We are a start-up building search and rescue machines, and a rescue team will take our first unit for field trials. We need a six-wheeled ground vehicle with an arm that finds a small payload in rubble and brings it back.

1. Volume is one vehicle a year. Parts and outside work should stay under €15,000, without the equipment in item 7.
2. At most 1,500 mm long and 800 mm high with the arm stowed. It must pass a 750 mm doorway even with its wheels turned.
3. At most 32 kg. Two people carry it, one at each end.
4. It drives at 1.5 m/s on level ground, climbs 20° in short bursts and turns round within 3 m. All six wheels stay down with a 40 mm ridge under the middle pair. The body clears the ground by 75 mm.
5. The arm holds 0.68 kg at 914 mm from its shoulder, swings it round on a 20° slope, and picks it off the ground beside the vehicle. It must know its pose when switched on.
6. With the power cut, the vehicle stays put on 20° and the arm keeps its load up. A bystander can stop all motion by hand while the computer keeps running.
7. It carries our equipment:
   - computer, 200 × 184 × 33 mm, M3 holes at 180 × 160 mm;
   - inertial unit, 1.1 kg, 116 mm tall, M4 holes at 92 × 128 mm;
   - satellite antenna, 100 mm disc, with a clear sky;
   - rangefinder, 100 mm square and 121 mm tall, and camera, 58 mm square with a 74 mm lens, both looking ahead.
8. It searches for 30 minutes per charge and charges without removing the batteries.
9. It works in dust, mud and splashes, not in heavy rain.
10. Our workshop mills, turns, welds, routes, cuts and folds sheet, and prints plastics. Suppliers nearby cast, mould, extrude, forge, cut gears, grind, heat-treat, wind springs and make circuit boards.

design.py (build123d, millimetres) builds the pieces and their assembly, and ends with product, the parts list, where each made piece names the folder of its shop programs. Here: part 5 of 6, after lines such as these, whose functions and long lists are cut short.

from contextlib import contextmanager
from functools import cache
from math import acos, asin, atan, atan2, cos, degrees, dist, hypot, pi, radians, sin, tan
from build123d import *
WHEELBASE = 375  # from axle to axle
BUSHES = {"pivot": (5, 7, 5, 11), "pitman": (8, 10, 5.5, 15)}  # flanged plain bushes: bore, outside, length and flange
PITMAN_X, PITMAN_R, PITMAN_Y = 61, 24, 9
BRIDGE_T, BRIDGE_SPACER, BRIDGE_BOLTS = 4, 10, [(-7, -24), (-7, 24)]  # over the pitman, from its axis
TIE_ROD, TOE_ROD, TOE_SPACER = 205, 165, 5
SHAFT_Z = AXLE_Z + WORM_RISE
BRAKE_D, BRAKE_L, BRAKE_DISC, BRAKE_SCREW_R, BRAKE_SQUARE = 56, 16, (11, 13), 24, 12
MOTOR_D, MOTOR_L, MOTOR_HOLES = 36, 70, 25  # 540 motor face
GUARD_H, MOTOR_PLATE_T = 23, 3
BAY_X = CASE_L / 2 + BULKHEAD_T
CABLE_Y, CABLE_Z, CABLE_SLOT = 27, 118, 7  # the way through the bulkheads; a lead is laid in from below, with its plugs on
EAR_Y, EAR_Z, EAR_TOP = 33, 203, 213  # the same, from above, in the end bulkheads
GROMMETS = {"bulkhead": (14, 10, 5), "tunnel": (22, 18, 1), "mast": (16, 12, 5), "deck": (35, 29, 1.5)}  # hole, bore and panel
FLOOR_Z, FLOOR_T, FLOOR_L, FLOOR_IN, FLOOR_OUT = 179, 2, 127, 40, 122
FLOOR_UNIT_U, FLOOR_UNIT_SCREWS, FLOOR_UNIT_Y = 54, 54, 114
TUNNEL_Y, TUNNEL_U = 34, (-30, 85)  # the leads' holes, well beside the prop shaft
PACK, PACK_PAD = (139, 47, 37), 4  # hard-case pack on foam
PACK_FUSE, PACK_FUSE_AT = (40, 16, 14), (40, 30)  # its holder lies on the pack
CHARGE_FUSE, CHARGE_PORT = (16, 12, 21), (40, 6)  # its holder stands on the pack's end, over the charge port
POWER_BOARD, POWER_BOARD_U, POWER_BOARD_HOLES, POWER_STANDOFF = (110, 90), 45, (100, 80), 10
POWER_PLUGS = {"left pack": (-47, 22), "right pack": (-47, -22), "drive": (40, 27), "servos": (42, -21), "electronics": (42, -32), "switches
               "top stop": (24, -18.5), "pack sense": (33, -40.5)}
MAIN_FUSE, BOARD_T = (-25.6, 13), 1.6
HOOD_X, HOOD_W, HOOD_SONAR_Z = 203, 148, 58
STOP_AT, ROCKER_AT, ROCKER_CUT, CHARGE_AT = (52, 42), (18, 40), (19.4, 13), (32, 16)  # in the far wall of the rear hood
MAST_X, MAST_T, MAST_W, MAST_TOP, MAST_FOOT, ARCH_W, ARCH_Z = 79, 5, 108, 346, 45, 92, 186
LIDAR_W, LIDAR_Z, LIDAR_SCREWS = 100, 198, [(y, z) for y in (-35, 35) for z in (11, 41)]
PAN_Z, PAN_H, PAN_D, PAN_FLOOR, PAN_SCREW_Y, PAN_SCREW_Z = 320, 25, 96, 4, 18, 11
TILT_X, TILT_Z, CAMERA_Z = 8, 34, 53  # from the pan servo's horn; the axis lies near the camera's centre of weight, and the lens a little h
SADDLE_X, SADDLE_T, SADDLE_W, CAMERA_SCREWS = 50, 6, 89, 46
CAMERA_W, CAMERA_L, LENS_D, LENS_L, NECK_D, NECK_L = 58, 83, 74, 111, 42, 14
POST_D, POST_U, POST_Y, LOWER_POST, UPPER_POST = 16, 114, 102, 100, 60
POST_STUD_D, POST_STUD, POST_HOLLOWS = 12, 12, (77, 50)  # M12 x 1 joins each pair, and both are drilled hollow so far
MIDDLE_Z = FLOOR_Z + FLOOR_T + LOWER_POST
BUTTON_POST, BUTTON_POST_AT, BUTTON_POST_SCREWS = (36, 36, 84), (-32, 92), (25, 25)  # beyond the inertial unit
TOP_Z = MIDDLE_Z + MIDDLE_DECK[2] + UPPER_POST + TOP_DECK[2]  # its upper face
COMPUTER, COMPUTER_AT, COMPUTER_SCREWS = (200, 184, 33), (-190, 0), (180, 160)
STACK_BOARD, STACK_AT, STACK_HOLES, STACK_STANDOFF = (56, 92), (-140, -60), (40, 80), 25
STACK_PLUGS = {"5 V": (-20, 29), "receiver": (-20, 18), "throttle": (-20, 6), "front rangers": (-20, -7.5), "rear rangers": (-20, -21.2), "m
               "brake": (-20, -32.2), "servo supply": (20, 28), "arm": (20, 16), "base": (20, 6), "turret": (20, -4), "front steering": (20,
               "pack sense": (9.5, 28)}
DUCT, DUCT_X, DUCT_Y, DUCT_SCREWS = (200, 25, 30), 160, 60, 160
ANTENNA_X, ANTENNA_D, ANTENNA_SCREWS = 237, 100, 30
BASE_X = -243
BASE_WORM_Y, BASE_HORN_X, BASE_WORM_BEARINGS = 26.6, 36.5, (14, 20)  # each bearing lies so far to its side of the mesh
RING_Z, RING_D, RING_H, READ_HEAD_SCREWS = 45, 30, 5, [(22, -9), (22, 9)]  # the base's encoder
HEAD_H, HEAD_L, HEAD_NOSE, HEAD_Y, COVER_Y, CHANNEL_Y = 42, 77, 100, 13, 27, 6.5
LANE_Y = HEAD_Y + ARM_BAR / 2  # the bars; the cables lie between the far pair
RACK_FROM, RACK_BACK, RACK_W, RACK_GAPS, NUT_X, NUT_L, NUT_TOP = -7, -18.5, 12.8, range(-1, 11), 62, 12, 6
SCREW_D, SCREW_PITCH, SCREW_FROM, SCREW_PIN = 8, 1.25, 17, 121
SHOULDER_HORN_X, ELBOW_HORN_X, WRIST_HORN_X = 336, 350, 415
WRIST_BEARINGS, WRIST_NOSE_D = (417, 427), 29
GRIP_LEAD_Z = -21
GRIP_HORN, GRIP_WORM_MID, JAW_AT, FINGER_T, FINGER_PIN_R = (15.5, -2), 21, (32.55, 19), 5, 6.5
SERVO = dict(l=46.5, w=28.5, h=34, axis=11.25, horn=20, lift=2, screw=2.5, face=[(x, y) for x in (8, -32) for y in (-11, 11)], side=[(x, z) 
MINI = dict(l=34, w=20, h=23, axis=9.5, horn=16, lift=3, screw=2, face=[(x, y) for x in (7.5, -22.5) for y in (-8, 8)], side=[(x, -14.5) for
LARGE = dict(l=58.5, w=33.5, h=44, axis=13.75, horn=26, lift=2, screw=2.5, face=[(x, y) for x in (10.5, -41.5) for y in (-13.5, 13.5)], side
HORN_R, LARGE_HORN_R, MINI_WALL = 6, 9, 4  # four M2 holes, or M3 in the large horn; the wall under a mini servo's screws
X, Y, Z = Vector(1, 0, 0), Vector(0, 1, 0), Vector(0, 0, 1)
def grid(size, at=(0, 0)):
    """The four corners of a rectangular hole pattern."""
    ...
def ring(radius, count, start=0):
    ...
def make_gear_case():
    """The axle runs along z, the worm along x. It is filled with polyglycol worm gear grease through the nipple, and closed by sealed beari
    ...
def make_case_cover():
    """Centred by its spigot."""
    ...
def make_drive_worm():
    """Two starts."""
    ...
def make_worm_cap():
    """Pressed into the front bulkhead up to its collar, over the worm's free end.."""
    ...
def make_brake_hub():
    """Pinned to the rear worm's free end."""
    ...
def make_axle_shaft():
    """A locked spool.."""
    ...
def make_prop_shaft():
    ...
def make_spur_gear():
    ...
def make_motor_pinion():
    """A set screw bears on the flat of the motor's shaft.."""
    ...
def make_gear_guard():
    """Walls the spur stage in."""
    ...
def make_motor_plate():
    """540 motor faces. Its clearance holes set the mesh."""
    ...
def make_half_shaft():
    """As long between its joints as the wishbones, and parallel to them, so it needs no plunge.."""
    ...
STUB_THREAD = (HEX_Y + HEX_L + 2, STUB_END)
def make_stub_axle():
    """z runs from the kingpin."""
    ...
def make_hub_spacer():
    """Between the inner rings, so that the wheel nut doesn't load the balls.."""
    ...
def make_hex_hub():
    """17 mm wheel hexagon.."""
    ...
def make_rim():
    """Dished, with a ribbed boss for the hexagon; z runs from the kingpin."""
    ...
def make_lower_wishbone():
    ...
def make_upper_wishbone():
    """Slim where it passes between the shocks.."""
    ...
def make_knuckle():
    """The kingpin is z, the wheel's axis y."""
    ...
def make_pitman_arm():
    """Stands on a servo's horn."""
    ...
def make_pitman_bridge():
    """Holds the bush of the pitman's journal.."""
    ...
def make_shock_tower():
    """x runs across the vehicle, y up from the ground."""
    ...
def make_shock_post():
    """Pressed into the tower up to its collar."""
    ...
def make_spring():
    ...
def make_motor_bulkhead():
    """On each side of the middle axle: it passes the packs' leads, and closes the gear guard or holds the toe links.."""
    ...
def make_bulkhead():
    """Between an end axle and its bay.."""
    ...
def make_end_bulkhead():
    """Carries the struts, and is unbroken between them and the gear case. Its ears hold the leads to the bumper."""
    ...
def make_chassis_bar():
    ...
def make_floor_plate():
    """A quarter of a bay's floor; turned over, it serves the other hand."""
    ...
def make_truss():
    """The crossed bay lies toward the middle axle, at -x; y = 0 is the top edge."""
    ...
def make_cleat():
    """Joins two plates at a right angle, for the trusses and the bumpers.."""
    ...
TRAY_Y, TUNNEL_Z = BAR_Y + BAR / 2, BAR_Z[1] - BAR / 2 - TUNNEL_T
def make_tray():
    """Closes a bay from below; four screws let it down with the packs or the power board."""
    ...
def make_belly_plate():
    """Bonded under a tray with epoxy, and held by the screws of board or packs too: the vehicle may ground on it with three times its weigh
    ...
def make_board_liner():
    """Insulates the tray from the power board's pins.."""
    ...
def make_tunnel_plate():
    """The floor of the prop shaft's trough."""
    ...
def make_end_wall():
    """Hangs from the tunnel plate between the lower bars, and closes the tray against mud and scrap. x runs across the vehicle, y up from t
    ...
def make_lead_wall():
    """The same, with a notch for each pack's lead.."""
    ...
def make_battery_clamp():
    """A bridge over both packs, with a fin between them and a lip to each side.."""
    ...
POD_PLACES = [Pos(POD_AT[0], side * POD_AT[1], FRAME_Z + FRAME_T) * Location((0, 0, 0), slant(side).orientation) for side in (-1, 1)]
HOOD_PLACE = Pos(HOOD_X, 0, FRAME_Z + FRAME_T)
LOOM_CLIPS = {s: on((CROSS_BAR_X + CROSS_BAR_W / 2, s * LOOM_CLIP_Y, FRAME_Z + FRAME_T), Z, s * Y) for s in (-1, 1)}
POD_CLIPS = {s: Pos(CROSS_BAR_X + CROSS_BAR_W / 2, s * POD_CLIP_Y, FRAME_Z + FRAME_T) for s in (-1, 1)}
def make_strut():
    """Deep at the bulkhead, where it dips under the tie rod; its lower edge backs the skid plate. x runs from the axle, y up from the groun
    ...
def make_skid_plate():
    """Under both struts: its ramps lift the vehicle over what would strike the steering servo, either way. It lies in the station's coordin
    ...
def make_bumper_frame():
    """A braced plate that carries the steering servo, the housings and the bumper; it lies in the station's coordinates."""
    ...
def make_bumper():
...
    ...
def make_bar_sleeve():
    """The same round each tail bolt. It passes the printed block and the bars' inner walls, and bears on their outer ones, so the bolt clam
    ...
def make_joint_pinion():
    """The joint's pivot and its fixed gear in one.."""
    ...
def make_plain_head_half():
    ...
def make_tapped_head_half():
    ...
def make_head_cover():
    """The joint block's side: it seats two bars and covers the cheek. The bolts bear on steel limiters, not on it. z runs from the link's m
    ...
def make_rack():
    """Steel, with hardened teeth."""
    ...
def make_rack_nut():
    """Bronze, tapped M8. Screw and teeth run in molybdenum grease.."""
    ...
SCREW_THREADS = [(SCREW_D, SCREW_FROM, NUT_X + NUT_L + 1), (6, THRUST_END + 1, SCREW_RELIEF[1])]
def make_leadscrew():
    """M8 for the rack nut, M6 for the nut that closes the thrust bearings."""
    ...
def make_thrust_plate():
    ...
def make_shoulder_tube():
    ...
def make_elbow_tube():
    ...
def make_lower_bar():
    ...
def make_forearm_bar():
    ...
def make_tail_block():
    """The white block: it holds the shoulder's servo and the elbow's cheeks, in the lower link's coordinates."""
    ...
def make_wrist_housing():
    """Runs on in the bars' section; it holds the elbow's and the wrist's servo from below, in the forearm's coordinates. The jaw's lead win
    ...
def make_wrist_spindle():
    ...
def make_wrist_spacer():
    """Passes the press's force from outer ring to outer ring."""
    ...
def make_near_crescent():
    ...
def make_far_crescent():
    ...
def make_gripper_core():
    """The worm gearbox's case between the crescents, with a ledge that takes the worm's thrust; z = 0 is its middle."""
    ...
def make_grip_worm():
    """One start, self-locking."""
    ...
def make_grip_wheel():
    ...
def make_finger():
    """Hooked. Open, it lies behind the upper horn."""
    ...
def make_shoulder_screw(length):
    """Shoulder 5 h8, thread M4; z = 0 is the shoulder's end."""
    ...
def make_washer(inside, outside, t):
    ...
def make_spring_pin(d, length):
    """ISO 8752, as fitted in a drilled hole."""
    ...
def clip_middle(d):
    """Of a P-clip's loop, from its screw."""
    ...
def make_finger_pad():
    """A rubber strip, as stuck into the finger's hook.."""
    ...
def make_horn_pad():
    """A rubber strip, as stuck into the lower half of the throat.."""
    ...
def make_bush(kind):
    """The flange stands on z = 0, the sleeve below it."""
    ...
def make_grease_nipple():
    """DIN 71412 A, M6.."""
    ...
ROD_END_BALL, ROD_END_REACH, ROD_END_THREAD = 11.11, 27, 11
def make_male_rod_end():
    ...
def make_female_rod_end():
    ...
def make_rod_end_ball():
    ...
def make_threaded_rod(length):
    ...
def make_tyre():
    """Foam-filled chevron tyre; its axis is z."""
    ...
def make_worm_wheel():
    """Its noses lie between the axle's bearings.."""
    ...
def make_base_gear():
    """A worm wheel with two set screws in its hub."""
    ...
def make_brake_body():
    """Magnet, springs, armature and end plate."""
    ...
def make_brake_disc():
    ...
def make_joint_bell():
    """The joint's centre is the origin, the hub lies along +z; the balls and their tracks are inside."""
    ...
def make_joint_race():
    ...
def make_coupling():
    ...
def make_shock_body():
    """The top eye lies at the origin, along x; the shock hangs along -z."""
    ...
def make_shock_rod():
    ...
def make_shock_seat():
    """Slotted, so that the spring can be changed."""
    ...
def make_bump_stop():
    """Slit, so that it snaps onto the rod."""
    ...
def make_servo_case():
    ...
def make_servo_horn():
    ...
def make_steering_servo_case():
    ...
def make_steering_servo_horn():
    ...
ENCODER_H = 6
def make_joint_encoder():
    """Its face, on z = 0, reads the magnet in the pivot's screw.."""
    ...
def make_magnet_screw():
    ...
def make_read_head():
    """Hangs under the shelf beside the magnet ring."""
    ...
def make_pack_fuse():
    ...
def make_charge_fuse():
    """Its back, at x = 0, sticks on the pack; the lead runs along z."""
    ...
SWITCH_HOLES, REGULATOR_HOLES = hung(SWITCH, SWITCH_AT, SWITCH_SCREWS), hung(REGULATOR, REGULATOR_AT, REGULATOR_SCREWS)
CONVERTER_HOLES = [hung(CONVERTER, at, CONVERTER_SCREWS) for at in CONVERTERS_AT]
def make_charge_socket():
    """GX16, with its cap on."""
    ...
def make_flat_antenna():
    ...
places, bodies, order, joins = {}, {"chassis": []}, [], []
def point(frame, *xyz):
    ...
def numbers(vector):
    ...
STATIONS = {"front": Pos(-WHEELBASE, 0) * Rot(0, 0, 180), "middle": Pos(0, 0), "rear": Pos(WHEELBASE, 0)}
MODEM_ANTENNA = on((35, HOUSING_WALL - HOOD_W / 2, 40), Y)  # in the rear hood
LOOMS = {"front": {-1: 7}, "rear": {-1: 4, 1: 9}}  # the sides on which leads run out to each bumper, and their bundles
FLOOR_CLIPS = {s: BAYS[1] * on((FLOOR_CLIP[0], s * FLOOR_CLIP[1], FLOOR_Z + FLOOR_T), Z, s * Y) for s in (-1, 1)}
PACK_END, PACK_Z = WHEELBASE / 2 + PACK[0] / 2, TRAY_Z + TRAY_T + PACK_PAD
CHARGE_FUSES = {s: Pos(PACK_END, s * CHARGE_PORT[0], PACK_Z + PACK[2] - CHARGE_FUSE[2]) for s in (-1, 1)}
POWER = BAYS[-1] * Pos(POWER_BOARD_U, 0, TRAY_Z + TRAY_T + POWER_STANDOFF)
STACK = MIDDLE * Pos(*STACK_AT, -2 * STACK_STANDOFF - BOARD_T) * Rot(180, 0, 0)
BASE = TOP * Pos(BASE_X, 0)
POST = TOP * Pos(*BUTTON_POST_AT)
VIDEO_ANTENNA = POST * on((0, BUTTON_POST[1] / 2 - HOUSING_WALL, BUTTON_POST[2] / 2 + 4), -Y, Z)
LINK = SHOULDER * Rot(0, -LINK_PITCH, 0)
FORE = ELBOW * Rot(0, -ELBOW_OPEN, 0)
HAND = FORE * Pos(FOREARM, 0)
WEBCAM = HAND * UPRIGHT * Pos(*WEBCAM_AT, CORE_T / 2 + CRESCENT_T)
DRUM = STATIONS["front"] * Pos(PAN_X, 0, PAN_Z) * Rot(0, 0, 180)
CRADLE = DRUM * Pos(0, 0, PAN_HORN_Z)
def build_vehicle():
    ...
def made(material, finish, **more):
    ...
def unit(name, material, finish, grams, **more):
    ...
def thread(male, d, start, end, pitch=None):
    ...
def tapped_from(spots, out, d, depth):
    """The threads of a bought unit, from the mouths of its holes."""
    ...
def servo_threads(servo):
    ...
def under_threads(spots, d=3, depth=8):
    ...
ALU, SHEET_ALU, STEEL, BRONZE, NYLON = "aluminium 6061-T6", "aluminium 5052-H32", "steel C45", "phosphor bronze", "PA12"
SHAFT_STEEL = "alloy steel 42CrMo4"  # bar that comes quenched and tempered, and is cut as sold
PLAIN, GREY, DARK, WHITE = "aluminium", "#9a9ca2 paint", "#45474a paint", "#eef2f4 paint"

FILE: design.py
HOUSING_GREY = "#6c7274 plastic"
SERVO_NAME = "bus servo 11.1 V, 4.1 N m, 46 rpm, 2.3 A, multi-turn, with torque feedback and limit"
MINI_NAME = "mini bus servo 11.1 V, 0.92 N m, 65 rpm, 0.8 A, multi-turn, with torque feedback and limit"
LARGE_NAME = "large bus servo 11.1 V, 10 N m, 28 rpm, 4.2 A, with torque feedback and limit"
FAST_NAME = "fast bus servo 11.1 V, 1.6 N m, 99 rpm, 1.4 A, multi-turn, with torque feedback and limit"
BRAKE_NAME = "flat spring-applied brake 1.3 N m, 12 V 7 W, 56 x 16, for a square hub of 12"
MOTOR_NAME = "sensored brushless motor 36 x 70, 600 rpm/V, 11.1 V, 10 A, 20 A peak"
SHOCK_NAME, JOINT_NAME = "oil shock 200 mm, stroke 35 mm", "constant-velocity joint 19 x 40, bores 8, 35 degrees, 12 N m"
MALE_END, FEMALE_END = "high-angle rod end, heat-treated chromoly, stud M6, bore 5, 18 degrees", "high-angle rod end, tapped M5, bore 5, 18 degrees"
LIDAR_NAME, THRUST_NAME = "scanning laser rangefinder 12 V 8 W", "thrust ball bearing F8-16M, 8 x 16 x 5, 3.4 kN static"
HORN_THREADS = tapped_from([(x, y, 0) for x, y in ring(HORN_R, 4)], Z, 2, 5.5)
SCREW_STANDARDS = {"Cap screw": "ISO4762", "Button screw": "ISO7380", "Countersunk screw": "ISO10642", "Set screw": "ISO4026", "Tapping screw": "TAPPING", "Lock nut": "ISO10511", "Thin nut": "ISO4035", "Pin": "ISO2338", "Insert": "INSERT", "Washer": "ISO7089"}

MADE = {
    "Gear case": made(ALU, DARK), "Case cover": made(ALU, PLAIN), "Drive worm": made("case-hardening steel 16MnCr5", "steel"), "Brake hub": made(STEEL, "blackened steel"), "Axle shaft": made(SHAFT_STEEL, "blackened steel"),
    "Worm cap": made(ALU, PLAIN), "Prop shaft": made(ALU, PLAIN), "Spur gear": made("acetal (POM)", "black plastic"), "Motor pinion": made(STEEL, "blackened steel"), "Gear guard": made(NYLON, "#35373a plastic"), "Motor plate": made(ALU, DARK),
    "Half shaft": made(SHAFT_STEEL, "blackened steel"), "Stub axle": made(SHAFT_STEEL, "blackened steel", threads=[thread(True, 8, (0, 0, STUB_THREAD[0]), (0, 0, STUB_THREAD[1]))]),
    "Hex hub": made(ALU, PLAIN), "Rim": made(NYLON, "#e8edf5 plastic"), "Lower wishbone": made(ALU, "#6f737a paint"), "Upper wishbone": made(ALU, "#6f737a paint"), "Knuckle": made(NYLON, "#35373a plastic"),
    "Hub spacer": made(ALU, PLAIN), "Pitman arm": made(ALU, PLAIN), "Pitman bridge": made(ALU, PLAIN), "Shock tower": made(ALU, PLAIN), "Shock post": made(ALU, PLAIN), "Spring": made("spring steel", WHITE),
    "Front spring": made("spring steel", WHITE), "End bulkhead": made(ALU, "#6f737a paint"), "Skid plate": made(SHEET_ALU, DARK), "Belly plate": made(ALU, PLAIN), "Board liner": made("PET", "white plastic"),
    "Bulkhead": made(ALU, "#6f737a paint"), "Chassis bar": made(ALU, PLAIN), "Floor plate": made(ALU, "#b4b6b3 paint"), "Truss": made(ALU, DARK), "Cleat": made(ALU, PLAIN), "Tray": made(SHEET_ALU, PLAIN),
    "Motor bulkhead": made(ALU, "#6f737a paint"), "End wall": made(NYLON, "#35373a plastic"), "Lead wall": made(NYLON, "#35373a plastic"),
    "Tunnel plate": made(SHEET_ALU, PLAIN), "Battery clamp": made(NYLON, "#35373a plastic"), "Strut": made(ALU, DARK), "Bumper frame": made(ALU, "#4d4b47 paint"), "Bumper": made(SHEET_ALU, WHITE),
    "Front hood": made(NYLON, HOUSING_GREY), "Rear hood": made(NYLON, HOUSING_GREY), "Corner pod": made(NYLON, HOUSING_GREY),
    "Mast": made(SHEET_ALU, WHITE), "Pan housing": made(NYLON, "#4f595c plastic"), "Cradle": made(NYLON, "#e6f2f8 plastic"), "Camera saddle": made(NYLON, "#35373a plastic"),
    "Outer retainer": made(ALU, "#4f595c paint"), "Inner retainer": made(ALU, PLAIN), "Button post": made(NYLON, HOUSING_GREY), "Bar sleeve": made(STEEL, "blackened steel"),
    "Lower post": made(ALU, WHITE), "Upper post": made(ALU, WHITE, threads=[thread(True, POST_STUD_D, *[(0, 0, z) for z in POST_STUD_THREAD])]), "Middle deck": made(ALU, "#a6adbd paint"), "Top deck": made("phenolic laminate", "#404144 plastic"),
    "Deck brace": made(ALU, PLAIN), "Power board": made("FR4", "green plastic"), "Controller board": made("FR4", "#3a3470 plastic"),
    "Base box": made("PETG", "clear"), "Base shelf": made("PETG", "#a9bcc4 plastic"), "Base lid": made("PETG", "#8a8072 plastic"), "Base shaft": made(ALU, PLAIN),
    "Base worm": made(STEEL, "blackened steel"), "Bearing keeper": made(ALU, PLAIN), "Servo hub": made(STEEL, "blackened steel"), "Turntable": made(ALU, WHITE), "Cheek sleeve": made(STEEL, "blackened steel"),
    "Cheek": made(ALU, "#7c8488 paint"), "Joint pinion": made(SHAFT_STEEL, "blackened steel"), "Plain head half": made(ALU, "#55565e paint"), "Tapped head half": made(ALU, "#55565e paint"), "Head cover": made("PETG", "#9c9bae plastic"),
    "Rack": made(SHAFT_STEEL, "blackened steel"), "Rack nut": made(BRONZE, "bronze", threads=[thread(False, SCREW_D, (0, 0, -NUT_L / 2), (0, 0, NUT_L / 2))]),
    "Leadscrew": made(STEEL, "blackened steel", threads=[thread(True, d, (0, 0, start), (0, 0, end)) for d, start, end in SCREW_THREADS]), "Thrust plate": made(BRONZE, "bronze"),
    "Shoulder tube": made(ALU, DARK), "Elbow tube": made(ALU, DARK), "Lower bar": made(ALU, GREY), "Forearm bar": made(ALU, GREY),
    "Tail block": made("PETG", "#eaf6fa plastic"), "Wrist housing": made("PETG", "#9a9ca2 plastic"), "Wrist spindle": made(ALU, PLAIN), "Wrist spacer": made(ALU, PLAIN),
    "Near crescent": made(ALU, "#bfcfda paint"), "Far crescent": made(ALU, "#bfcfda paint"), "Gripper core": made("PLA", "#8e9092 plastic"),
    "Grip worm": made(STEEL, "blackened steel"), "Grip wheel": made("brass C360", "brass"), "Finger": made(ALU, PLAIN),
}
MADE["Lower post"]["threads"] = [thread(False, d, (0, 0, z), (0, 0, z + DECK_THREAD)) for d, z in ((5, 0), (POST_STUD_D, LOWER_POST - DECK_THREAD))]

BOUGHT = {
    "Tyre": unit("chevron tyre 220 x 105 with foam insert", "rubber", "#565b5c rubber", 480),
    "Worm wheel": unit("throated worm wheel, module 1.5, 40 teeth, for a two-start worm of 18, bore 10, 28 N m", BRONZE, "bronze", 198),
    "Base gear": unit("throated worm wheel, module 1.25, 28 teeth, for a one-start worm of 18, bore 20, 9 N m", BRONZE, "bronze", 90, threads=[thread(False, 4, a.position, b.position) for a, b in zip(base_set_screws(15), base_set_screws(10))]),
    "Brake body": unit(BRAKE_NAME, "steel", "zinc steel", 165), "Brake disc": unit(BRAKE_NAME, "bakelite", "brown plastic", 5),
    "Grease nipple": unit("grease nipple M6, DIN 71412 A, straight", "zinc steel", "zinc steel", 3.1, threads=[thread(True, 6, (0, 0, -5.5), (0, 0, 0))]),
    **{f"{kind.title()} bush": unit(f"flanged plain bush {d} x {od} x {n}, flange {flange}, plastic", "filled pa6 with solid lubricant", "grey plastic", round(0.05 * d, 2)) for kind, (d, od, n, flange) in BUSHES.items()},
    "Bump stop": unit("slit bump rubber 12 x 52 for a rod of 4, 90 Shore A", "rubber", "white rubber", 5.4, flexible=True),
    "Finger pad": unit("self-adhesive rubber strip 5 x 2, cut to length", "rubber", "black rubber", 0.4), "Horn pad": unit("self-adhesive rubber strip 20 x 2, cut to length", "rubber", "grey rubber", 1.3),
    "Steering servo case": unit(LARGE_NAME, "aluminium", "black plastic", 155, threads=servo_threads(LARGE)),
    "Steering servo horn": unit(LARGE_NAME, "aluminium", "aluminium", 10, threads=tapped_from([(x, y, 0) for x, y in ring(LARGE_HORN_R, 4)], Z, 3, 5.5)),
    "Base servo case": unit(FAST_NAME, "pa6, glass-filled", "black plastic", 60, threads=servo_threads(SERVO)), "Base servo horn": unit(FAST_NAME, "aluminium", "aluminium", 5, threads=HORN_THREADS),
    "Joint encoder": unit("absolute magnetic angle sensor, 12 bit, for the three-wire bus, 11.1 V 0.2 W", "ABS", "black plastic", 4),
    "Magnet screw M5x10": unit("hexagon screw M5 x 10 with a diametral magnet in its head", "stainless steel", "stainless steel", 3.6, threads=[thread(True, 5, (0, 0, 0), (0, 0, -10))]),
    "Read head": unit("off-axis absolute angle sensor, 12 bit, for the three-wire bus, 11.1 V 0.2 W", "ABS", "black plastic", 3), "Magnet ring": unit("coded magnet ring 20 x 30 x 5", "ferrite", "black plastic", 8),
    "Pack fuse": unit("in-line holder with blade fuse 40 A", "PA6", "black plastic", 12), "Modem antenna": unit("self-adhesive antenna 900 MHz, 50 x 20, with coaxial lead", "FR4", "#a9bbe4 plastic", 3),
    "Charge fuse": unit("in-line holder with mini blade fuse 7.5 A", "PA6", "black plastic", 5), "Video antenna": unit("self-adhesive antenna 2.4 and 5 GHz, 50 x 20, with coaxial lead", "FR4", "black plastic", 3),
    **{f"Cable clip {d}": unit(f"nylon P-clip for a bundle of {d}, hole 4.5", "PA6", "black plastic", round(0.3 + 0.05 * d, 2)) for d in (4, 7, 9)},
    "Limiter": unit("knurled compression limiter for M4, 6 x 4, head 9.5", "stainless steel", "stainless steel", 0.8),
    "Charge socket": unit("GX aviation connector, 16 mm panel socket, 4 pins, 125 V, 5 A, with cap", "zinc", "nickel", 12, threads=[thread(True, 16, (0, 0, 0), (0, 0, -7.5), 1)]),
    "Bridge spacer": unit("aluminium spacer 5.3 x 10 x 10", "aluminium", "aluminium", 1.5),
    "Joint bell": unit(JOINT_NAME, "steel", "steel", 21), "Joint race": unit(JOINT_NAME, "steel", "steel", 20),
    "Shaft coupling": unit("flexible clamp coupling 24 x 50, bores 10", "aluminium", "aluminium", 48),
    "Shock body": unit(SHOCK_NAME, "aluminium", "aluminium", 34), "Shock rod": unit(SHOCK_NAME, "steel", "chrome", 15), "Shock seat": unit("slotted spring retainer 19 mm", "acetal", "white plastic", 1.5),
    "Male rod end": unit(MALE_END, "alloy steel 42CrMo4", "zinc steel", 10.5, threads=[thread(True, 6, (0, -30, 0), (0, -11, 0))]), "Male rod end ball": unit(MALE_END, "bearing steel", "chrome", 3.8),
    "Female rod end": unit(FEMALE_END, "zinc steel", "zinc steel", 12.2, threads=[thread(False, 5, (0, -ROD_END_REACH, 0), (0, ROD_END_THREAD - ROD_END_REACH, 0))]),
    "Female rod end ball": unit(FEMALE_END, "bearing steel", "chrome", 3.8),
    **{f"Link rod {n}": {"bought": f"ROD M5x{n}"} for n in (TIE_ROD, TOE_ROD)}, "Spacer": unit("aluminium spacer 5.3 x 8 x 5", "aluminium", "aluminium", 0.4),
    **{f"Shoulder screw 5x{n}": unit(f"shoulder screw 5 x {n}, M4, 12.9", "alloy steel 12.9", "blackened steel", grams, threads=[thread(True, 4, (0, 0, 0), (0, 0, -8))]) for n, grams in ((6, 3.4), (8, 3.7), (10, 4))},
    **{f"Spring pin {d}x{n}": unit(f"slotted spring pin {d} x {n}, heavy duty", "spring steel", "oiled spring steel", round(0.0037 * d * d * n, 2), flexible=True) for d, lengths in ((2, (8,)), (3, range(12, 23, 2))) for n in lengths},
    **{f"{kind.title()} grommet": unit(f"slit cable grommet, hole {hole}, bore {inside}, panel {panel}", "rubber", "black rubber", round(0.1 * hole, 1), flexible=True) for kind, (hole, inside, panel) in GROMMETS.items()},
    "Blanking grommet": unit("blanking grommet, hole 22, panel 1", "rubber", "black rubber", 2.5, flexible=True),
    "Cable liner": unit("nylon tube 12 x 11, cut to length", "PA12", "white plastic", 1.7), "Battery pad": unit("self-adhesive foam strip 47 x 6, cut to length", "foam", "black foam", 4),
    "Thrust washer": unit("bronze thrust washer 8 x 12 x 1", BRONZE, "bronze", 0.6), "Cable tie": unit("cable tie 2.5 x 160, nylon, 80 N", "PA6", "grey plastic", 0.3, flexible=True),
    "Large washer M5": unit("large washer ISO 7093 M5", "stainless steel", "stainless steel", 1.4),
    **{f"Standoff {n}": unit(f"hexagon standoff M3 x {n}, female-female", "brass", "brass", round(0.16 * n, 1), threads=[thread(False, 3, (0, 0, 0), (0, 0, n))]) for n in (POWER_STANDOFF, STACK_STANDOFF)},
    "Male standoff 25": unit("hexagon standoff M3 x 25, male-female", "brass", "brass", 5.4, threads=[thread(True, 3, (0, 0, 0), (0, 0, -6)), thread(False, 3, (0, 0, STACK_STANDOFF), (0, 0, STACK_STANDOFF - 7))]),
    **{f"Bearing {size} {part} ring": {"bought": f"BEARING {size}"} for size in ("6900", "6801", "6804", "684") for part in ("outer", "inner")},  # all with two rubber seals
    **{f"Bearing 6713 {part} ring": unit("thin-section ball bearing 6713, 65 x 80 x 7", "bearing steel", "steel", 33) for part in ("outer", "inner")},
    **{f"Bearing 6703 {part} ring": unit("thin-section ball bearing 6703, 17 x 23 x 4", "bearing steel", "steel", 2) for part in ("outer", "inner")},
    **{f"Thrust bearing {part} washer": unit(THRUST_NAME, "bearing steel", "steel", 1.9) for part in ("shaft", "housing")},
    "Motor stator": unit(MOTOR_NAME, "aluminium", "black paint", 225, threads=tapped_from([(s * MOTOR_HOLES / 2, 0, 0) for s in (-1, 1)], Z, 3, 6.5)), "Motor rotor": unit(MOTOR_NAME, "steel", "steel", 85),
    "Servo case": unit(SERVO_NAME, "aluminium", "black plastic", 76, threads=servo_threads(SERVO)), "Servo horn": unit(SERVO_NAME, "aluminium", "aluminium", 6, threads=HORN_THREADS),
    "Mini servo case": unit(MINI_NAME, "pa6, glass-filled", "black plastic", 20, threads=servo_threads(MINI)), "Mini servo horn": unit(MINI_NAME, "aluminium", "aluminium", 3, threads=HORN_THREADS),
    "Battery": unit("lithium polymer battery pack 11.1 V 5000 mAh, hard case, with balancing protection board, charge port and thermistor", "ABS", "black plastic", 400),
    "Motor controller": unit("two-channel brushless motor controller 11.1 V, 2 x 20 A, with drag brake and current limit set by serial command", "aluminium", "#55595e paint", 150),
    "Radio receiver": unit("radio control receiver 2.4 GHz 5 V 0.5 W, with fail-safe, in a splash box", "ABS", "#bfcff2 plastic", 70),
    "Computer": unit("fanless computer 12 V 25 W, with a wireless LAN card 802.11ac", "aluminium", "#7fc795 paint", 850, threads=under_threads(grid(COMPUTER_SCREWS))),
    "Network switch": unit("Ethernet switch, five ports with passive power over Ethernet, 12 V 3 W", "ABS", "#ccd6f2 plastic", 180, threads=under_threads(SWITCH_HOLES)),
    "Converter 12 V": unit("DC-DC converter 9-18 V to 12 V 8 A", "aluminium", "#848e93 paint", 260, threads=under_threads(CONVERTER_HOLES[0])),
    "Converter 5 V": unit("DC-DC converter 9-18 V to 5 V 5 A", "aluminium", "#848e93 paint", 240, threads=under_threads(CONVERTER_HOLES[1])),
    "Servo regulator": unit("servo supply regulator 11.1 V 10 A with heat sink", "aluminium", "#5a2a2c paint", 190, threads=under_threads(REGULATOR_HOLES)),
    "Radio modem": unit("radio modem board 900 MHz 5 V 1 W", "FR4", "#3a3470 plastic", 35), "Wiring duct": unit("slotted wiring duct 25 x 30 x 200", "PVC", "grey plastic", 25),
    "Duct cover": unit("snap-on cover for a wiring duct 25 wide, 200 long", "PVC", "grey plastic", 11),
    "Inertial unit": unit("inertial navigation unit 12 V 12 W with satellite receiver", "aluminium", "#7d6a22 paint", 1100),
    "Antenna": unit("satellite antenna, disc 100 mm, 5 V", "ASA", "white plastic", 150, threads=under_threads(ring(ANTENNA_SCREWS / 2, 3), 4, 9)),
    "Rangefinder": unit(LIDAR_NAME, "aluminium", "#939fab paint", 520, threads=tapped_from([(LIDAR_W / 2, y, z) for y, z in LIDAR_SCREWS], X, 4, 8)), "Rangefinder window": unit(LIDAR_NAME, "PC", "#d8a24e plastic", 40),
    "Camera": unit("Ethernet camera 12 V 3 W, C mount", "aluminium", "#666d70 paint", 190, threads=[*tapped_from([(x, y, 0) for x, y in grid((CAMERA_SCREWS, CAMERA_SCREWS))], Z, 3, 7), thread(False, 25.4, (0, 0, 0), (0, 0, -5), 0.794)]),
    "Lens": unit("zoom lens, C mount", "aluminium", "#4a4c4b paint", 330, threads=[thread(True, 25.4, (0, 0, 0), (0, 0, -4), 0.794)]),
    "Ultrasonic ranger": unit("ultrasonic range sensor 5 V 0.02 W", "FR4", "#a9bbe4 plastic", 6), "Webcam": unit("USB webcam module 5 V 1 W, 120 degree lens", "ABS", "black plastic", 14),
    "Stop button": unit("emergency stop button 16 mm, latching, 1 NC, 3 A", "PA6", "red plastic", 22, threads=[thread(True, 16, (0, 0, 0), (0, 0, -14), 1)]),
    "Main switch": unit("snap-in rocker switch 21 x 15, one pole, 6 A", "PA6", "black plastic", 4),
    "Panel nut M16": unit("panel nut M16 x 1", "brass", "nickel", 3, threads=[thread(False, 16, (0, 0, 0), (0, 0, 3), 1)]),
}


def describe(piece):
    """A piece's entry: made, a bought unit, or a standard fastener."""
    if piece in MADE:
        return {"folder": piece.lower().replace(" ", "_"), **MADE[piece]}
    kind, _, size = piece.rpartition(" ")
    return BOUGHT.get(piece) or {"bought": f"{SCREW_STANDARDS[kind]} {size}"}


# Wiring


def cable(d, colour, *runs):
    """A smooth cable through runs of (body, frame, points); it leaves and arrives along its first and last leg."""
    spots = [(body, point(frame, *xyz)) for body, frame, points in runs for xyz in points]
    legs = [(b - a).normalized() for (_, a), (_, b) in zip(spots, spots[1:])]
    ways = [legs[0], *[(a + b).normalized() for a, b in zip(legs, legs[1:])], legs[-1]]
    return {"d": d, "finish": f"{colour} rubber", "through": [[body, numbers(spot), numbers(way)] for (body, spot), way in zip(spots, ways)]}


def fixed(*points):
    return "chassis", Pos(0, 0), points


def lane_at(lane):
    """(y, z) of a lane in the ducts: four rows of four, from the cover up and from the inner wall out."""
    return DUCT_Y - 7 + 5 * (lane % 4), MIDDLE_Z - DUCT[2] + 5.5 + 4.5 * (lane // 4)


def trunk(start, end, lane):
    """Along the ducts from x = start to end, dipping under the arm of the middle shock tower."""
    y, z = lane_at(lane)
    route = [(s * (DUCT_X + x), y, z) for s in (-1, 1) for x in (-102, -94, 94, 102)] + [(x, y - 8, z - 35) for x in (-8, 8)]
    return sorted((spot for spot in route if min(start, end) <= spot[0] <= max(start, end)), reverse=start > end)


def into_duct(x, lane, side, r=12):
    """Through the slot at x, and round into a lane toward this side."""
    y, z = lane_at(lane)
    return [(x, DUCT_Y - 20, z - 0.5), *[(x + side * r * (1 - cos(radians(a))), y - r * (1 - sin(radians(a))), z) for a in (30, 60, 90)], (x + side * (r + 6), y, z)]


def out_of_duct(x, lane, side, r=12):
    return into_duct(x, lane, side, r)[::-1]


def under_stack(plug, aside, drop=18):
    """Down out of a plug of the controller board, and into its own lane under the board."""
    x, y, low = point(STACK, *STACK_PLUGS[plug], BOARD_T)
    return [(x, y, low), (x, y, low - 6), (x + 0.6 * aside, y + 4, low - drop + 4), (x + aside, y + 14, low - drop + 3 * (y > -32))]


def from_stack(plug, aside, slot, lane, side, drop=18):
    """It rises before it crosses the prop shaft, and enters the front duct."""
    start, end = under_stack(plug, aside, drop), into_duct(slot, lane, side)
    x, y, z = start[-1]
    level = [(x, -20, z + 1)] if y < -30 else []
    return [*start, *level, (x, 0, 222), ((x + 2 * slot) / 3, 24, end[0][2] - 11), *end]


def from_power(plug):
    """Straight up out of a plug of the power board."""
    x, y, top = point(POWER, *POWER_PLUGS[plug], BOARD_T)
    return [(x, y, top), (x, y, top + 16)]


def up_to_duct(plug, dx, dy, lane):
    """From the power board through the tunnel plate, well beside the prop shaft, and into the front duct's end."""
    x, y, (lane_y, lane_z) = -WHEELBASE / 2 - TUNNEL_U[1] + dx, TUNNEL_Y + dy, lane_at(lane)
    return [*from_power(plug), (x, y, TUNNEL_Z - 4), (x, y, FLOOR_Z + 2), (x - 4, lane_y - 4 + dy, 210), (x - 10, lane_y + 6, lane_z - 22), (x - 5, lane_y + 2, lane_z - 6)]


def to_bumper(name, spread, side=None):
    """Through the ear of an end bulkhead, over the tie rod and through the clip on the cross bar; spread: its place in the bundle."""
    side, (dy, dz) = side or max(LOOMS[name]), spread
    x, y, z = point(LOOM_CLIPS[side], *clip_middle(LOOMS[name][side]))
    way = [(BAY_X - 12, side * EAR_Y, EAR_Z + 1), (BAY_X + 4, side * EAR_Y, EAR_Z - 1), (MAST_X, side * EAR_Y, 178), (x - 32, y, z + 6), (x - 6, y, z), (x + 6, y, z)]
    return [(a, b + side * dy, c + dz) for a, b, c in way]


def under_tower(side, lane):
    """From a duct's outer end."""
    y, z = lane_at(lane)
    return [(side * 300, y - 12, z - 12), (side * (WHEELBASE - 4), y - 24, z - 46)]


def pan_loop(dy):
    """From the clip on the mast a bight of 230 mm hangs beside the turret; the widest pan takes up 170."""
    x, y, z = point(CRADLE.inverse() * STATIONS["front"] * MAST_CLIP_PLACE, *clip_middle(7))
    hanging = [(x, y, z - 6), (x, y, z + 6), (x - 3, y + 4, z + 17), (50, 64, -35), (44, 70, -48), (41, 72, -78), (22, 73, -97), (2, 71, -74)]
    return "chassis", CRADLE, [(a, b + dy, c) for a, b, c in hanging]


def power_cables():
    fuse, port_z, over_z = WHEELBASE / 2 + PACK_FUSE_AT[0], PACK_Z + CHARGE_PORT[1], PACK_Z + PACK[2] + PACK_FUSE[2] / 2
    unit_x, socket_y, socket_z = -WHEELBASE / 2 - FLOOR_UNIT_U, 45 - FLOOR_UNIT_Y, FLOOR_Z + FLOOR_T + 16
    motor_end, rails = -BAY_X - GUARD_H - MOTOR_PLATE_T - MOTOR_L, MIDDLE_Z - 40
    near, far = (-WHEELBASE / 2 - u for u in TUNNEL_U)
    rear, hood, (rocker_x, rocker_z), (stop_x, stop_z) = STATIONS["rear"], STATIONS["rear"] * HOOD_PLACE, ROCKER_AT, STOP_AT
    found = []
    for s, plug in ((-1, "left pack"), (1, "right pack")):
        y, z, over = s * (PACK[1] / 2 + 1), PACK_Z + 16, lambda x: (x, s * PACK_FUSE_AT[1], over_z)
        through = [(x, s * CABLE_Y, CABLE_Z) for x in (46, 36, 0, -36, -60, -126)]
        found.append(cable(4.6, "red", fixed((PACK_END, y, z), (PACK_END + 12, y, z), (PACK_END + 22, y, z + 4), (PACK_END + 27, y, z + 14), (PACK_END + 22, y + 2 * s, z + 24), over(PACK_END + 10), over(fuse + PACK_FUSE[0] / 2))))
        slack = [over(fuse - PACK_FUSE[0] / 2), over(190), (162, s * 44, over_z), (136, s * 42, over_z), (118, s * 22, over_z), (100, s * 16, over_z), (82, s * 18, 157), (68, s * 19, 150), (63, s * 22, 136), (58, s * 26, 123)]
        found.append(cable(4.6, "red", fixed(*slack, *through, (-146, s * 21, 121), (-160, s * 17, 136), (-163, s * 17, 150), (-174, s * 18, 158), (-185, s * 21, 148), *from_power(plug)[::-1])))
        found.append(cable(3, "red", ("chassis", CHARGE_FUSES[s], [(0, 0, port_z - CHARGE_FUSES[s].position.Z), (7, 0, -7), (10, 0, 0)])))
        clip = point(FLOOR_CLIPS[s], *clip_middle(4))
        to_axle = [point(CHARGE_FUSES[s], 10, 0, CHARGE_FUSE[2]), (-far - 2, s * (TUNNEL_Y + 1), TUNNEL_Z - 2), (2 - far, s * (TUNNEL_Y + 1), 182), (288, s * 47, 188), clip - X * 6, clip + X * 6, (334, s * 50, 196), (WHEELBASE, s * 38, 200)]
        to_socket = [(-22, s * 28, 6), (10, 18 + s * 16, 12), (CHARGE_AT[0] + 2 * s, 50, CHARGE_AT[1]), (CHARGE_AT[0] + 2 * s, HOOD_W / 2 - 12, CHARGE_AT[1])]
        found.append(cable(3, "red", fixed(*to_axle), ("chassis", rear, to_bumper("rear", (0, -2.7 * (s > 0)), s)), ("chassis", hood, to_socket)))
    return found + [
        cable(7.5, "red", fixed(*from_power("drive"), (far, -TUNNEL_Y + 2, TUNNEL_Z), (far + 3, -TUNNEL_Y - 2, 186), (unit_x - 22, -52, socket_z), (unit_x - 20, socket_y, socket_z))),
        cable(7, "blue", fixed((unit_x + 20, socket_y, socket_z), (-217, -53, socket_z), (-200, -42, socket_z - 1), (-176, -37, 192), (near - 4.5, -TUNNEL_Y, 176), (near - 3, -TUNNEL_Y + 1, 158), (near + 4, -31, 145), (motor_end, -28, 139))),
        cable(7, "blue", fixed((unit_x, socket_y, socket_z), (-236, -49, socket_z + 3), (-214, -38, 205), (-176, -37, 201), (-157, -36, 188), (near + 4, -TUNNEL_Y + 1, 170), (-153, -22, 155), (-153, 2, 153), (-151, 18, 151), (motor_end, 30, 150))),
        cable(5, "red", fixed(*up_to_duct("electronics", -3, -2.5, 6), *trunk(-270, 70, 6), *out_of_duct(110, 6, -1, 15)[:-1], (109, 44, 259), (107, 31, rails + 5), (106, 21, rails + 1), (106, 14, rails))),
        cable(4, "red", fixed((138.5, 14, rails), (138.5, 24, rails - 1), (154, 39, rails - 6), (170, 24, rails - 1), (170, 14, rails))),
        cable(5, "orange", fixed(*up_to_duct("servos", 3, -2.5, 7), *trunk(-270, 190, 7), *out_of_duct(230, 7, -1, 15), (238, 10, rails + 4), (240, -21, rails))),
        cable(3, "yellow", fixed(*up_to_duct("switches", 0, 2.5, 11), *trunk(-270, 270, 11), *under_tower(1, 11)), ("chassis", rear, to_bumper("rear", (2.6, -0.8))), ("chassis", hood, [(-22, 32, 12), (4, 26, 34), (rocker_x, 40, rocker_z), (rocker_x, 54, rocker_z)])),
        cable(3, "yellow", ("chassis", hood, [(rocker_x, 54, rocker_z + 7), (rocker_x + 1, 36, rocker_z + 6), (36, 20, 44), (stop_x, 32, stop_z), (stop_x, 42, stop_z)])),
        cable(3, "yellow", fixed(*up_to_duct("top stop", 4, 2.5, 5), *trunk(-270, 10, 5), (26, 38, 234), (35, 18, 258), (36, 11, 278), (42, 10, 296), (28, 26, 316), (-12, 74, 322)), ("chassis", POST, [(2, -2, -8), (2, -2, 8), (0, 0, BUTTON_POST[2] - 32)])),
        cable(3, "white", fixed(*up_to_duct("pack sense", -4, 2.5, 13), *trunk(-270, -200, 13), *from_stack("pack sense", -2.5, -132.3, 13, -1)[::-1])),
        cable(3, "brown", fixed(*from_stack("brake", 0, -152.5, 1, 1), *trunk(-110, 270, 1), (300, 46, 245), (WHEELBASE, 34, 224), (408, 24, 230), (424, 6, 230), (WHEELBASE + BAY_X + 6, 0, 219), (WHEELBASE + BAY_X + 6, 0, SHAFT_Z + BRAKE_D / 2))),
        cable(4, "orange", fixed((268, -21, rails), (266, 2, rails + 3), (254, 26, rails + 20), *into_duct(250, 13, -1), *trunk(200, -70, 13), *from_stack("servo supply", 4, -90, 13, 1, 22)[::-1])),
        cable(3, "red", fixed((198, 14, rails), (197, 23, rails + 1), *into_duct(191, 0, -1), *trunk(145, -110, 0), *from_stack("5 V", 12, -149.5, 0, 1)[::-1])),
        cable(4, "red", fixed((134, 14, rails + 2), (133, 24, rails + 2), (112, 40, rails - 1), (70, 24, 250), (46, 5, 270), (35, 9, 292), (10, 22, 302), (-50, 35, 300), (-96, 36, 300))),
        cable(3, "red", fixed((134, 14, rails - 2), (134, 24, rails - 3), (112, 48, rails - 10), (50, 58, 220), *trunk(10, -100, 3), *out_of_duct(-210, 3, 1), (-210, 30, 253))),
        cable(4, "red", fixed((130, 14, rails - 1), (129, 22, rails - 1), (110, 33, rails - 7), (70, 15, 246), (46, -3, 272), (44, -3, 320), (43, 4, 360), (32, 5, 386), (8, 4, 393))),
    ]

def sensor_cables():
    front, rear = STATIONS["front"], STATIONS["rear"]
    found = [
        cable(4, "blue", fixed((-96, 12, 300), (-40, 12, 300), (12, 9, 298), (29, 6, 282), (30, 14, 250), (24, 40, 222), *trunk(10, -100, 2), *out_of_duct(-190, 2, 1), (-190, 30, 253))),
        cable(3, "grey", fixed((-96, -36, 300), (-40, -32, 300), (12, -14, 298), (29, -8, 282), (22, -4, 256), (-4, 4, 247), (-80, 16, 244), (-124, 16, 232), (-139, -2, 221), point(STACK, *STACK_PLUGS["USB"], BOARD_T + 8))),
        cable(4, "grey", fixed((-96, -12, 300), (-40, -12, 304), (14, -10, 310), (36, -7, 334), (37, -6, 360), (28, -5, 386), (8, -4, 393))),
        cable(3, "black", fixed((ANTENNA_X, 0, TOP_Z), (ANTENNA_X, 0, TOP_Z - 12), (ANTENNA_X - 18, 0, TOP_Z - 26), (76, -8, TOP_Z - 26), (47, -8, TOP_Z - 8), (45, -4, 372), (32, 0, 396), (8, 0, 400))),
        cable(2, "black", fixed((-96, 60, 300), (-70, 62, 303), (-42, 84, 322)), ("chassis", POST, [(-2, 2, -8), (-2, 3, 8)]), ("chassis", VIDEO_ANTENNA, [(-14, 0, 1)])),
        cable(4, "blue", fixed((-250, 30, 253), *into_duct(-250, 2, -1)[:-1], *under_tower(-1, 2)), ("chassis", front, [*to_bumper("front", (-2.3, 0))[:2], (78, -26, 177), (102, -18, 170), (119, -13, 182), (121, -12, LIDAR_Z)])),
        cable(4, "blue", fixed((-230, 30, 253), *into_duct(-230, 3, -1), *trunk(-255, -270, 3), (-300, 60, 245), (-WHEELBASE, 54, 228), (-420, 54, 240), (-446, 55, 270)), pan_loop(1.5), ("cradle", CRADLE, [(14, 70, -24), (44, 64, 6)]),
              ("camera", CRADLE, [(70, 50, 34), (110, 40, 41), (156, 34, 41), (172, 16, 41), (162, 0, CAMERA_Z - 12), (SADDLE_X + SADDLE_T + CAMERA_L + 9, 0, CAMERA_Z - 12)])),
        cable(3, "white", fixed((241, 69, 197), (240, 50, 199), (228, 32, 222), (213, 29, 254), *into_duct(210, 9, -1), *trunk(150, -110, 9), *from_stack("receiver", 8, -148, 9, 1)[::-1])),
        cable(3, "white", fixed(*under_stack("throttle", 0)[:2], (-168, -64, 210), (-196, -52, 208), (-215, -55, 203), (-217, -69, 198))),
        cable(3, "grey", ("chassis", STACK, [(0, y, z) for y, z in ((STACK_PLUGS["modem"][1], BOARD_T), (STACK_PLUGS["modem"][1], 12), (46, 19), (54, 8), (52, -10), (40, -16), (30, -18))])),
        cable(2, "black", fixed((-140, -34, 250), (-138, -10, 251), (-114, 20, 268), *into_duct(-109, 14, 1), *trunk(-80, 270, 14), *under_tower(1, 14)), ("chassis", rear, to_bumper("rear", (-1.6, 2.4))),
              ("chassis", rear * HOOD_PLACE, [(-28, 16, 20)]), ("chassis", rear * HOOD_PLACE * MODEM_ANTENNA, [(-52, 0, 30), (-34, 0, 6), (-16, 0, 1)])),
    ]
    for side, name, aside, slot, spread in ((-1, "front", -4, -168.5, (1.5, 1.5)), (1, "rear", 4, -152, (1.6, 2.2))):
        station, s = STATIONS[name], max(LOOMS[name])
        plug = lambda place: [point(place, 0, 6, z) for z in (-BOARD_T - 5, -24)]
        hood = plug(HOOD_PLACE * HOOD_SONAR)
        ahead = trunk(-200, -270, 10) if side < 0 else trunk(-110, 270, 10)
        found.append(cable(3, "green", fixed(*from_stack(f"{name} rangers", aside, slot, 10, side), *ahead, *under_tower(side, 10)), ("chassis", station, [*to_bumper(name, spread), (186, s * 24, 164), (212, s * 6, 196), *hood[::-1]])))
        for s, pod in zip((-1, 1), POD_PLACES):
            clip = point(POD_CLIPS[s], *clip_middle(4))
            found.append(cable(3, "green", ("chassis", station, [hood[0], (226, s * 12, 198), (196, s * 36, 178), (166, s * 76, 150), clip - Y * s * 6, clip + Y * s * 6, (160, s * 150, 152), point(pod, -44, 0, 24), *plug(pod * POD_SONAR)[::-1]])))
    return found


def servo_cables():
    found = []
    for side, name, aside, slot, spread in ((-1, "front", -4, -127, (1, -1.6)), (1, "rear", 0, -112.5, (-2.6, -0.8))):
        ahead, s = trunk(-200, -270, 15) if side < 0 else trunk(-80, 270, 15), max(LOOMS[name])
        behind_the_skid = [(170, s * 28, 139), (174, s * 16, 130), (160, s * 5, 125), (128, 0, 117), (PITMAN_X + LARGE["l"] - LARGE["axis"], 0, 116)]
        found.append(cable(3, "black", fixed(*from_stack(f"{name} steering", aside, slot, 15, side), *ahead, *under_tower(side, 15)), ("chassis", STATIONS[name], [*to_bumper(name, spread), *behind_the_skid])))
    bus, pan = PAN_Z + PAN_SCREW_Z, DRUM.position.X + MINI["l"] - MINI["axis"]
    found += [
        cable(3, "black", fixed(*from_stack("turret", -8, -130, 14, -1), *trunk(-200, -270, 14), (-300, 54, 263), (-WHEELBASE, 48, 234), (-414, 26, 262), (-426, 2, bus - 20), (-442, -1.5, bus), (-462, -1.5, bus), (pan, -1.5, bus))),
        cable(3, "black", fixed((pan, 1.5, bus), (-462, 1.5, bus), (-450, 2, bus), (-439, 10, bus - 10), (-438, 21, 295), (-442, 33, 274), (-448, 47, 275)), pan_loop(-2),
              ("cradle", CRADLE, [(-14, 64, 8), (-13, 62, 27), (TILT_X - SERVO["axis"], 62, TILT_Z)])),
    ]
    under_deck = lambda y: [(-200, y, 326), (BASE_X + 14, y, 329)]
    to_deck = lambda plug, aside, y: fixed(*under_stack(plug, aside), (-104 - y, -34 + y, 214), (-70, -12 + y, 238), (-4, y - 2, 242), (26, y, 254), (35, y, 284), (20, y, 320), (-40, y, 326), *under_deck(y))
    up_the_shaft = lambda y: [("chassis", BASE, [(0, y, 40), (0, y, 80)]), ("turntable", BASE, [(0, y, 150), (0, y, 168), (10, y + 2, 178), (30, y + 10, 179), (34, 34 + y, 184), (18, 52 + y, 194)])]
    along = lambda s, z, end: [(22, s * 44, z), (66, s * 35, z), (96, s * 26, z), (124, s * LANE_Y, z), (end, s * LANE_Y, z)]
    round_the_elbow = lambda z: [(306, 34, z), (334, 45, z), (376, 50, z + 6), (400, 54, z + 22)]
    encoder = lambda s, x: [(x, s * (COVER_Y + ENCODER_H), 0), (x, s * (COVER_Y + ENCODER_H + 8), 0)]
    onward = lambda s, end: [*encoder(s, 4), (14, s * 50, -2), (34, s * 44, -2), *along(s, -2, end)[1:]]
    loose_turn = [(WRIST_BEARINGS[0] + 2 + k, -GRIP_LEAD_Z * sin(radians(40 * k)), GRIP_LEAD_Z * cos(radians(40 * k))) for k in range(1, 9)]  # it opens and closes as the wrist rolls
    wrist_bight = [(312, -34, 0), (340, -43, -2), (366, -43, -2), (388, -47, -2), (402, -68, -2), (422, -75, -1)]  # 110 mm, of which the widest roll takes up 100
    return found + [
        cable(3, "black", to_deck("base", 8, 0), ("chassis", BASE, [(2.5, 0, -2), (6, 0, 14), (20, -2, 32), (22, -2, RING_Z)])),
        cable(3, "black", ("chassis", BASE, [(28, 0, 48), (42, -2, 46), (58, -18, 46), (60, -28, 58), (58, -22, 74), (56, BASE_WORM_Y + SERVO["axis"] - SERVO["l"], BASE_WORM_Z)])),
        cable(3, "black", to_deck("arm", 12, -3), ("chassis", BASE, [(-1, -2, -2)]), *up_the_shaft(-2), ("lower link", LINK, [(2, 52, -6), *encoder(1, -4)[::-1]])),
        cable(3, "black", ("lower link", LINK, [*onward(1, 300), (SHOULDER_HORN_X + SERVO["lift"], LANE_Y, -1)])),
        cable(3, "black", ("lower link", LINK, [(SHOULDER_HORN_X + SERVO["lift"], LANE_Y, 1.5), (318, LANE_Y + 1, 1), (306, 26, 0), (310, 40, -2), *round_the_elbow(-2)[1:]]), ("forearm", FORE, [(-3, -51, -5), *encoder(-1, -4)[::-1]])),
        cable(3, "black", ("forearm", FORE, [*onward(-1, 320), (ELBOW_HORN_X + SERVO["lift"], -LANE_Y, -1)])),
        cable(3, "black", ("forearm", FORE, [(374, -18, -SERVO["w"] / 2), (375, -18, -22), (386, -18, -29), (397, -18, -20), (398, -18, -MINI["w"] / 2)])),
        cable(3, "black", ("forearm", FORE, [(402, -12, -10), (403, -11, -17), (412, -3, -23), *loose_turn]), ("gripper", HAND, [(-2, -4, GRIP_LEAD_Z), (2, -0.5, GRIP_LEAD_Z), (GRIP_HORN[0] - MINI["axis"], 0, GRIP_LEAD_Z)])),
        cable(3, "grey", fixed((-96, -60, 300), (-70, -58, 301), (-48, -34, 314), (-64, 2, 321), (-100, 6, 324), *under_deck(3), (BASE_X - 1, 2, TOP_Z - 2)), *up_the_shaft(2), ("lower link", LINK, [*along(1, 2, 270), *round_the_elbow(2)]),
              ("forearm", FORE, [*along(-1, 2, 279), *wrist_bight]), ("gripper", WEBCAM, [(-10, -4, 46), (-9, -4, 28), (-9, -4, 18)])),
    ]


if __name__ == "__main__":
    build_vehicle()
    assembly = Compound(children=[
        *[place * make_gear_case() for place in places["Gear case"]],  # Gear case
        *[place * make_case_cover() for place in places["Case cover"]],  # Case cover
        *[place * make_drive_worm() for place in places["Drive worm"]],  # Drive worm
        *[place * make_brake_hub() for place in places["Brake hub"]],  # Brake hub
        *[place * make_axle_shaft() for place in places["Axle shaft"]],  # Axle shaft
        *[place * make_worm_cap() for place in places["Worm cap"]],  # Worm cap
        *[place * make_prop_shaft() for place in places["Prop shaft"]],  # Prop shaft
        *[place * make_spur_gear() for place in places["Spur gear"]],  # Spur gear
        *[place * make_motor_pinion() for place in places["Motor pinion"]],  # Motor pinion
        *[place * make_gear_guard() for place in places["Gear guard"]],  # Gear guard
        *[place * make_motor_plate() for place in places["Motor plate"]],  # Motor plate
        *[place * make_half_shaft() for place in places["Half shaft"]],  # Half shaft
        *[place * make_stub_axle() for place in places["Stub axle"]],  # Stub axle
        *[place * make_hex_hub() for place in places["Hex hub"]],  # Hex hub
        *[place * make_rim() for place in places["Rim"]],  # Rim
        *[place * make_lower_wishbone() for place in places["Lower wishbone"]],  # Lower wishbone
        *[place * make_upper_wishbone() for place in places["Upper wishbone"]],  # Upper wishbone
        *[place * make_knuckle() for place in places["Knuckle"]],  # Knuckle
        *[place * make_hub_spacer() for place in places["Hub spacer"]],  # Hub spacer
        *[place * make_pitman_arm() for place in places["Pitman arm"]],  # Pitman arm
        *[place * make_pitman_bridge() for place in places["Pitman bridge"]],  # Pitman bridge
        *[place * make_shock_tower() for place in places["Shock tower"]],  # Shock tower
        *[place * make_shock_post() for place in places["Shock post"]],  # Shock post
        *[place * make_spring() for place in places["Spring"]],  # Spring
        *[place * make_spring() for place in places["Front spring"]],  # Front spring
        *[place * make_bulkhead() for place in places["Bulkhead"]],  # Bulkhead
        *[place * make_chassis_bar() for place in places["Chassis bar"]],  # Chassis bar
        *[place * make_floor_plate() for place in places["Floor plate"]],  # Floor plate
        *[place * make_truss() for place in places["Truss"]],  # Truss
        *[place * make_cleat() for place in places["Cleat"]],  # Cleat
        *[place * make_tray() for place in places["Tray"]],  # Tray
        *[place * make_motor_bulkhead() for place in places["Motor bulkhead"]],  # Motor bulkhead
        *[place * make_end_bulkhead() for place in places["End bulkhead"]],  # End bulkhead
        *[place * make_belly_plate() for place in places["Belly plate"]],  # Belly plate
        *[place * make_board_liner() for place in places["Board liner"]],  # Board liner
        *[place * make_end_wall() for place in places["End wall"]],  # End wall
        *[place * make_lead_wall() for place in places["Lead wall"]],  # Lead wall
        *[place * make_tunnel_plate() for place in places["Tunnel plate"]],  # Tunnel plate
        *[place * make_battery_clamp() for place in places["Battery clamp"]],  # Battery clamp
        *[place * make_strut() for place in places["Strut"]],  # Strut
        *[place * make_skid_plate() for place in places["Skid plate"]],  # Skid plate
        *[place * make_bumper_frame() for place in places["Bumper frame"]],  # Bumper frame
        *[place * make_bumper() for place in places["Bumper"]],  # Bumper
        *[place * make_front_hood() for place in places["Front hood"]],  # Front hood
        *[place * make_rear_hood() for place in places["Rear hood"]],  # Rear hood
        *[place * make_corner_pod() for place in places["Corner pod"]],  # Corner pod
        *[place * make_mast() for place in places["Mast"]],  # Mast
        *[place * make_pan_housing() for place in places["Pan housing"]],  # Pan housing
        *[place * make_outer_retainer() for place in places["Outer retainer"]],  # Outer retainer
        *[place * make_inner_retainer() for place in places["Inner retainer"]],  # Inner retainer
        *[place * make_cradle() for place in places["Cradle"]],  # Cradle
        *[place * make_camera_saddle() for place in places["Camera saddle"]],  # Camera saddle
        *[place * make_lower_post() for place in places["Lower post"]],  # Lower post
        *[place * make_upper_post() for place in places["Upper post"]],  # Upper post
        *[place * make_middle_deck() for place in places["Middle deck"]],  # Middle deck
        *[place * make_top_deck() for place in places["Top deck"]],  # Top deck
        *[place * make_button_post() for place in places["Button post"]],  # Button post
        *[place * make_deck_brace() for place in places["Deck brace"]],  # Deck brace
        *[place * make_power_board() for place in places["Power board"]],  # Power board
        *[place * make_controller_board() for place in places["Controller board"]],  # Controller board
        *[place * make_base_box() for place in places["Base box"]],  # Base box
        *[place * make_base_shelf() for place in places["Base shelf"]],  # Base shelf
        *[place * make_base_lid() for place in places["Base lid"]],  # Base lid
        *[place * make_base_shaft() for place in places["Base shaft"]],  # Base shaft
        *[place * make_base_worm() for place in places["Base worm"]],  # Base worm
        *[place * make_bearing_keeper() for place in places["Bearing keeper"]],  # Bearing keeper
        *[place * make_servo_hub() for place in places["Servo hub"]],  # Servo hub
        *[place * make_turntable() for place in places["Turntable"]],  # Turntable
        *[place * make_cheek_sleeve() for place in places["Cheek sleeve"]],  # Cheek sleeve
        *[place * make_bar_sleeve() for place in places["Bar sleeve"]],  # Bar sleeve
        *[place * make_cheek() for place in places["Cheek"]],  # Cheek
        *[place * make_joint_pinion() for place in places["Joint pinion"]],  # Joint pinion
        *[place * make_plain_head_half() for place in places["Plain head half"]],  # Plain head half
        *[place * make_tapped_head_half() for place in places["Tapped head half"]],  # Tapped head half
        *[place * make_head_cover() for place in places["Head cover"]],  # Head cover
        *[place * make_rack() for place in places["Rack"]],  # Rack
        *[place * make_rack_nut() for place in places["Rack nut"]],  # Rack nut
        *[place * make_leadscrew() for place in places["Leadscrew"]],  # Leadscrew
        *[place * make_thrust_plate() for place in places["Thrust plate"]],  # Thrust plate
        *[place * make_shoulder_tube() for place in places["Shoulder tube"]],  # Shoulder tube
        *[place * make_elbow_tube() for place in places["Elbow tube"]],  # Elbow tube
        *[place * make_lower_bar() for place in places["Lower bar"]],  # Lower bar
        *[place * make_forearm_bar() for place in places["Forearm bar"]],  # Forearm bar
        *[place * make_tail_block() for place in places["Tail block"]],  # Tail block
        *[place * make_wrist_housing() for place in places["Wrist housing"]],  # Wrist housing
        *[place * make_wrist_spindle() for place in places["Wrist spindle"]],  # Wrist spindle
        *[place * make_wrist_spacer() for place in places["Wrist spacer"]],  # Wrist spacer
        *[place * make_near_crescent() for place in places["Near crescent"]],  # Near crescent
        *[place * make_far_crescent() for place in places["Far crescent"]],  # Far crescent
        *[place * make_gripper_core() for place in places["Gripper core"]],  # Gripper core
        *[place * make_grip_worm() for place in places["Grip worm"]],  # Grip worm
        *[place * make_grip_wheel() for place in places["Grip wheel"]],  # Grip wheel
        *[place * make_finger() for place in places["Finger"]],  # Finger
        *[place * make_tyre() for place in places["Tyre"]],  # Tyre
        *[place * make_worm_wheel() for place in places["Worm wheel"]],  # Worm wheel
        *[place * make_base_gear() for place in places["Base gear"]],  # Base gear
        *[place * make_brake_body() for place in places["Brake body"]],  # Brake body
        *[place * make_brake_disc() for place in places["Brake disc"]],  # Brake disc
        *[place * make_grease_nipple() for place in places["Grease nipple"]],  # Grease nipple
        *[place * make_bush("pivot") for place in places["Pivot bush"]],  # Pivot bush
        *[place * make_bush("pitman") for place in places["Pitman bush"]],  # Pitman bush
        *[place * make_bump_stop() for place in places["Bump stop"]],  # Bump stop
        *[place * make_finger_pad() for place in places["Finger pad"]],  # Finger pad
        *[place * make_horn_pad() for place in places["Horn pad"]],  # Horn pad
        *[place * make_steering_servo_case() for place in places["Steering servo case"]],  # Steering servo case
        *[place * make_steering_servo_horn() for place in places["Steering servo horn"]],  # Steering servo horn
        *[place * make_servo_case() for place in places["Base servo case"]],  # Base servo case
        *[place * make_servo_horn() for place in places["Base servo horn"]],  # Base servo horn
        *[place * make_joint_encoder() for place in places["Joint encoder"]],  # Joint encoder
        *[place * make_magnet_screw() for place in places["Magnet screw M5x10"]],  # Magnet screw M5x10
        *[place * make_read_head() for place in places["Read head"]],  # Read head
        *[place * make_washer(20.05, RING_D, RING_H) for place in places["Magnet ring"]],  # Magnet ring
        *[place * make_pack_fuse() for place in places["Pack fuse"]],  # Pack fuse
        *[place * make_charge_fuse() for place in places["Charge fuse"]],  # Charge fuse
        *[place * make_flat_antenna() for place in places["Modem antenna"]],  # Modem antenna
        *[place * make_flat_antenna() for place in places["Video antenna"]],  # Video antenna
        *[place * make_charge_socket() for place in places["Charge socket"]],  # Charge socket
        *[place * make_washer(5.3, 10, BRIDGE_SPACER) for place in places["Bridge spacer"]],  # Bridge spacer
        *[place * make_joint_bell() for place in places["Joint bell"]],  # Joint bell
        *[place * make_joint_race() for place in places["Joint race"]],  # Joint race
        *[place * make_coupling() for place in places["Shaft coupling"]],  # Shaft coupling
        *[place * make_shock_body() for place in places["Shock body"]],  # Shock body
        *[place * make_shock_rod() for place in places["Shock rod"]],  # Shock rod
        *[place * make_shock_seat() for place in places["Shock seat"]],  # Shock seat
        *[place * make_male_rod_end() for place in places["Male rod end"]],  # Male rod end
        *[place * make_rod_end_ball() for place in places["Male rod end ball"]],  # Male rod end ball
        *[place * make_female_rod_end() for place in places["Female rod end"]],  # Female rod end
        *[place * make_rod_end_ball() for place in places["Female rod end ball"]],  # Female rod end ball
        *[place * make_threaded_rod(TIE_ROD) for place in places["Link rod 205"]],  # Link rod 205
        *[place * make_threaded_rod(TOE_ROD) for place in places["Link rod 165"]],  # Link rod 165
        *[place * make_washer(5.3, 8, TOE_SPACER) for place in places["Spacer"]],  # Spacer
        *[place * make_shoulder_screw(6) for place in places["Shoulder screw 5x6"]],  # Shoulder screw 5x6
        *[place * make_shoulder_screw(8) for place in places["Shoulder screw 5x8"]],  # Shoulder screw 5x8
        *[place * make_shoulder_screw(10) for place in places["Shoulder screw 5x10"]],  # Shoulder screw 5x10
        *[place * make_spring_pin(2, 8) for place in places["Spring pin 2x8"]],  # Spring pin 2x8
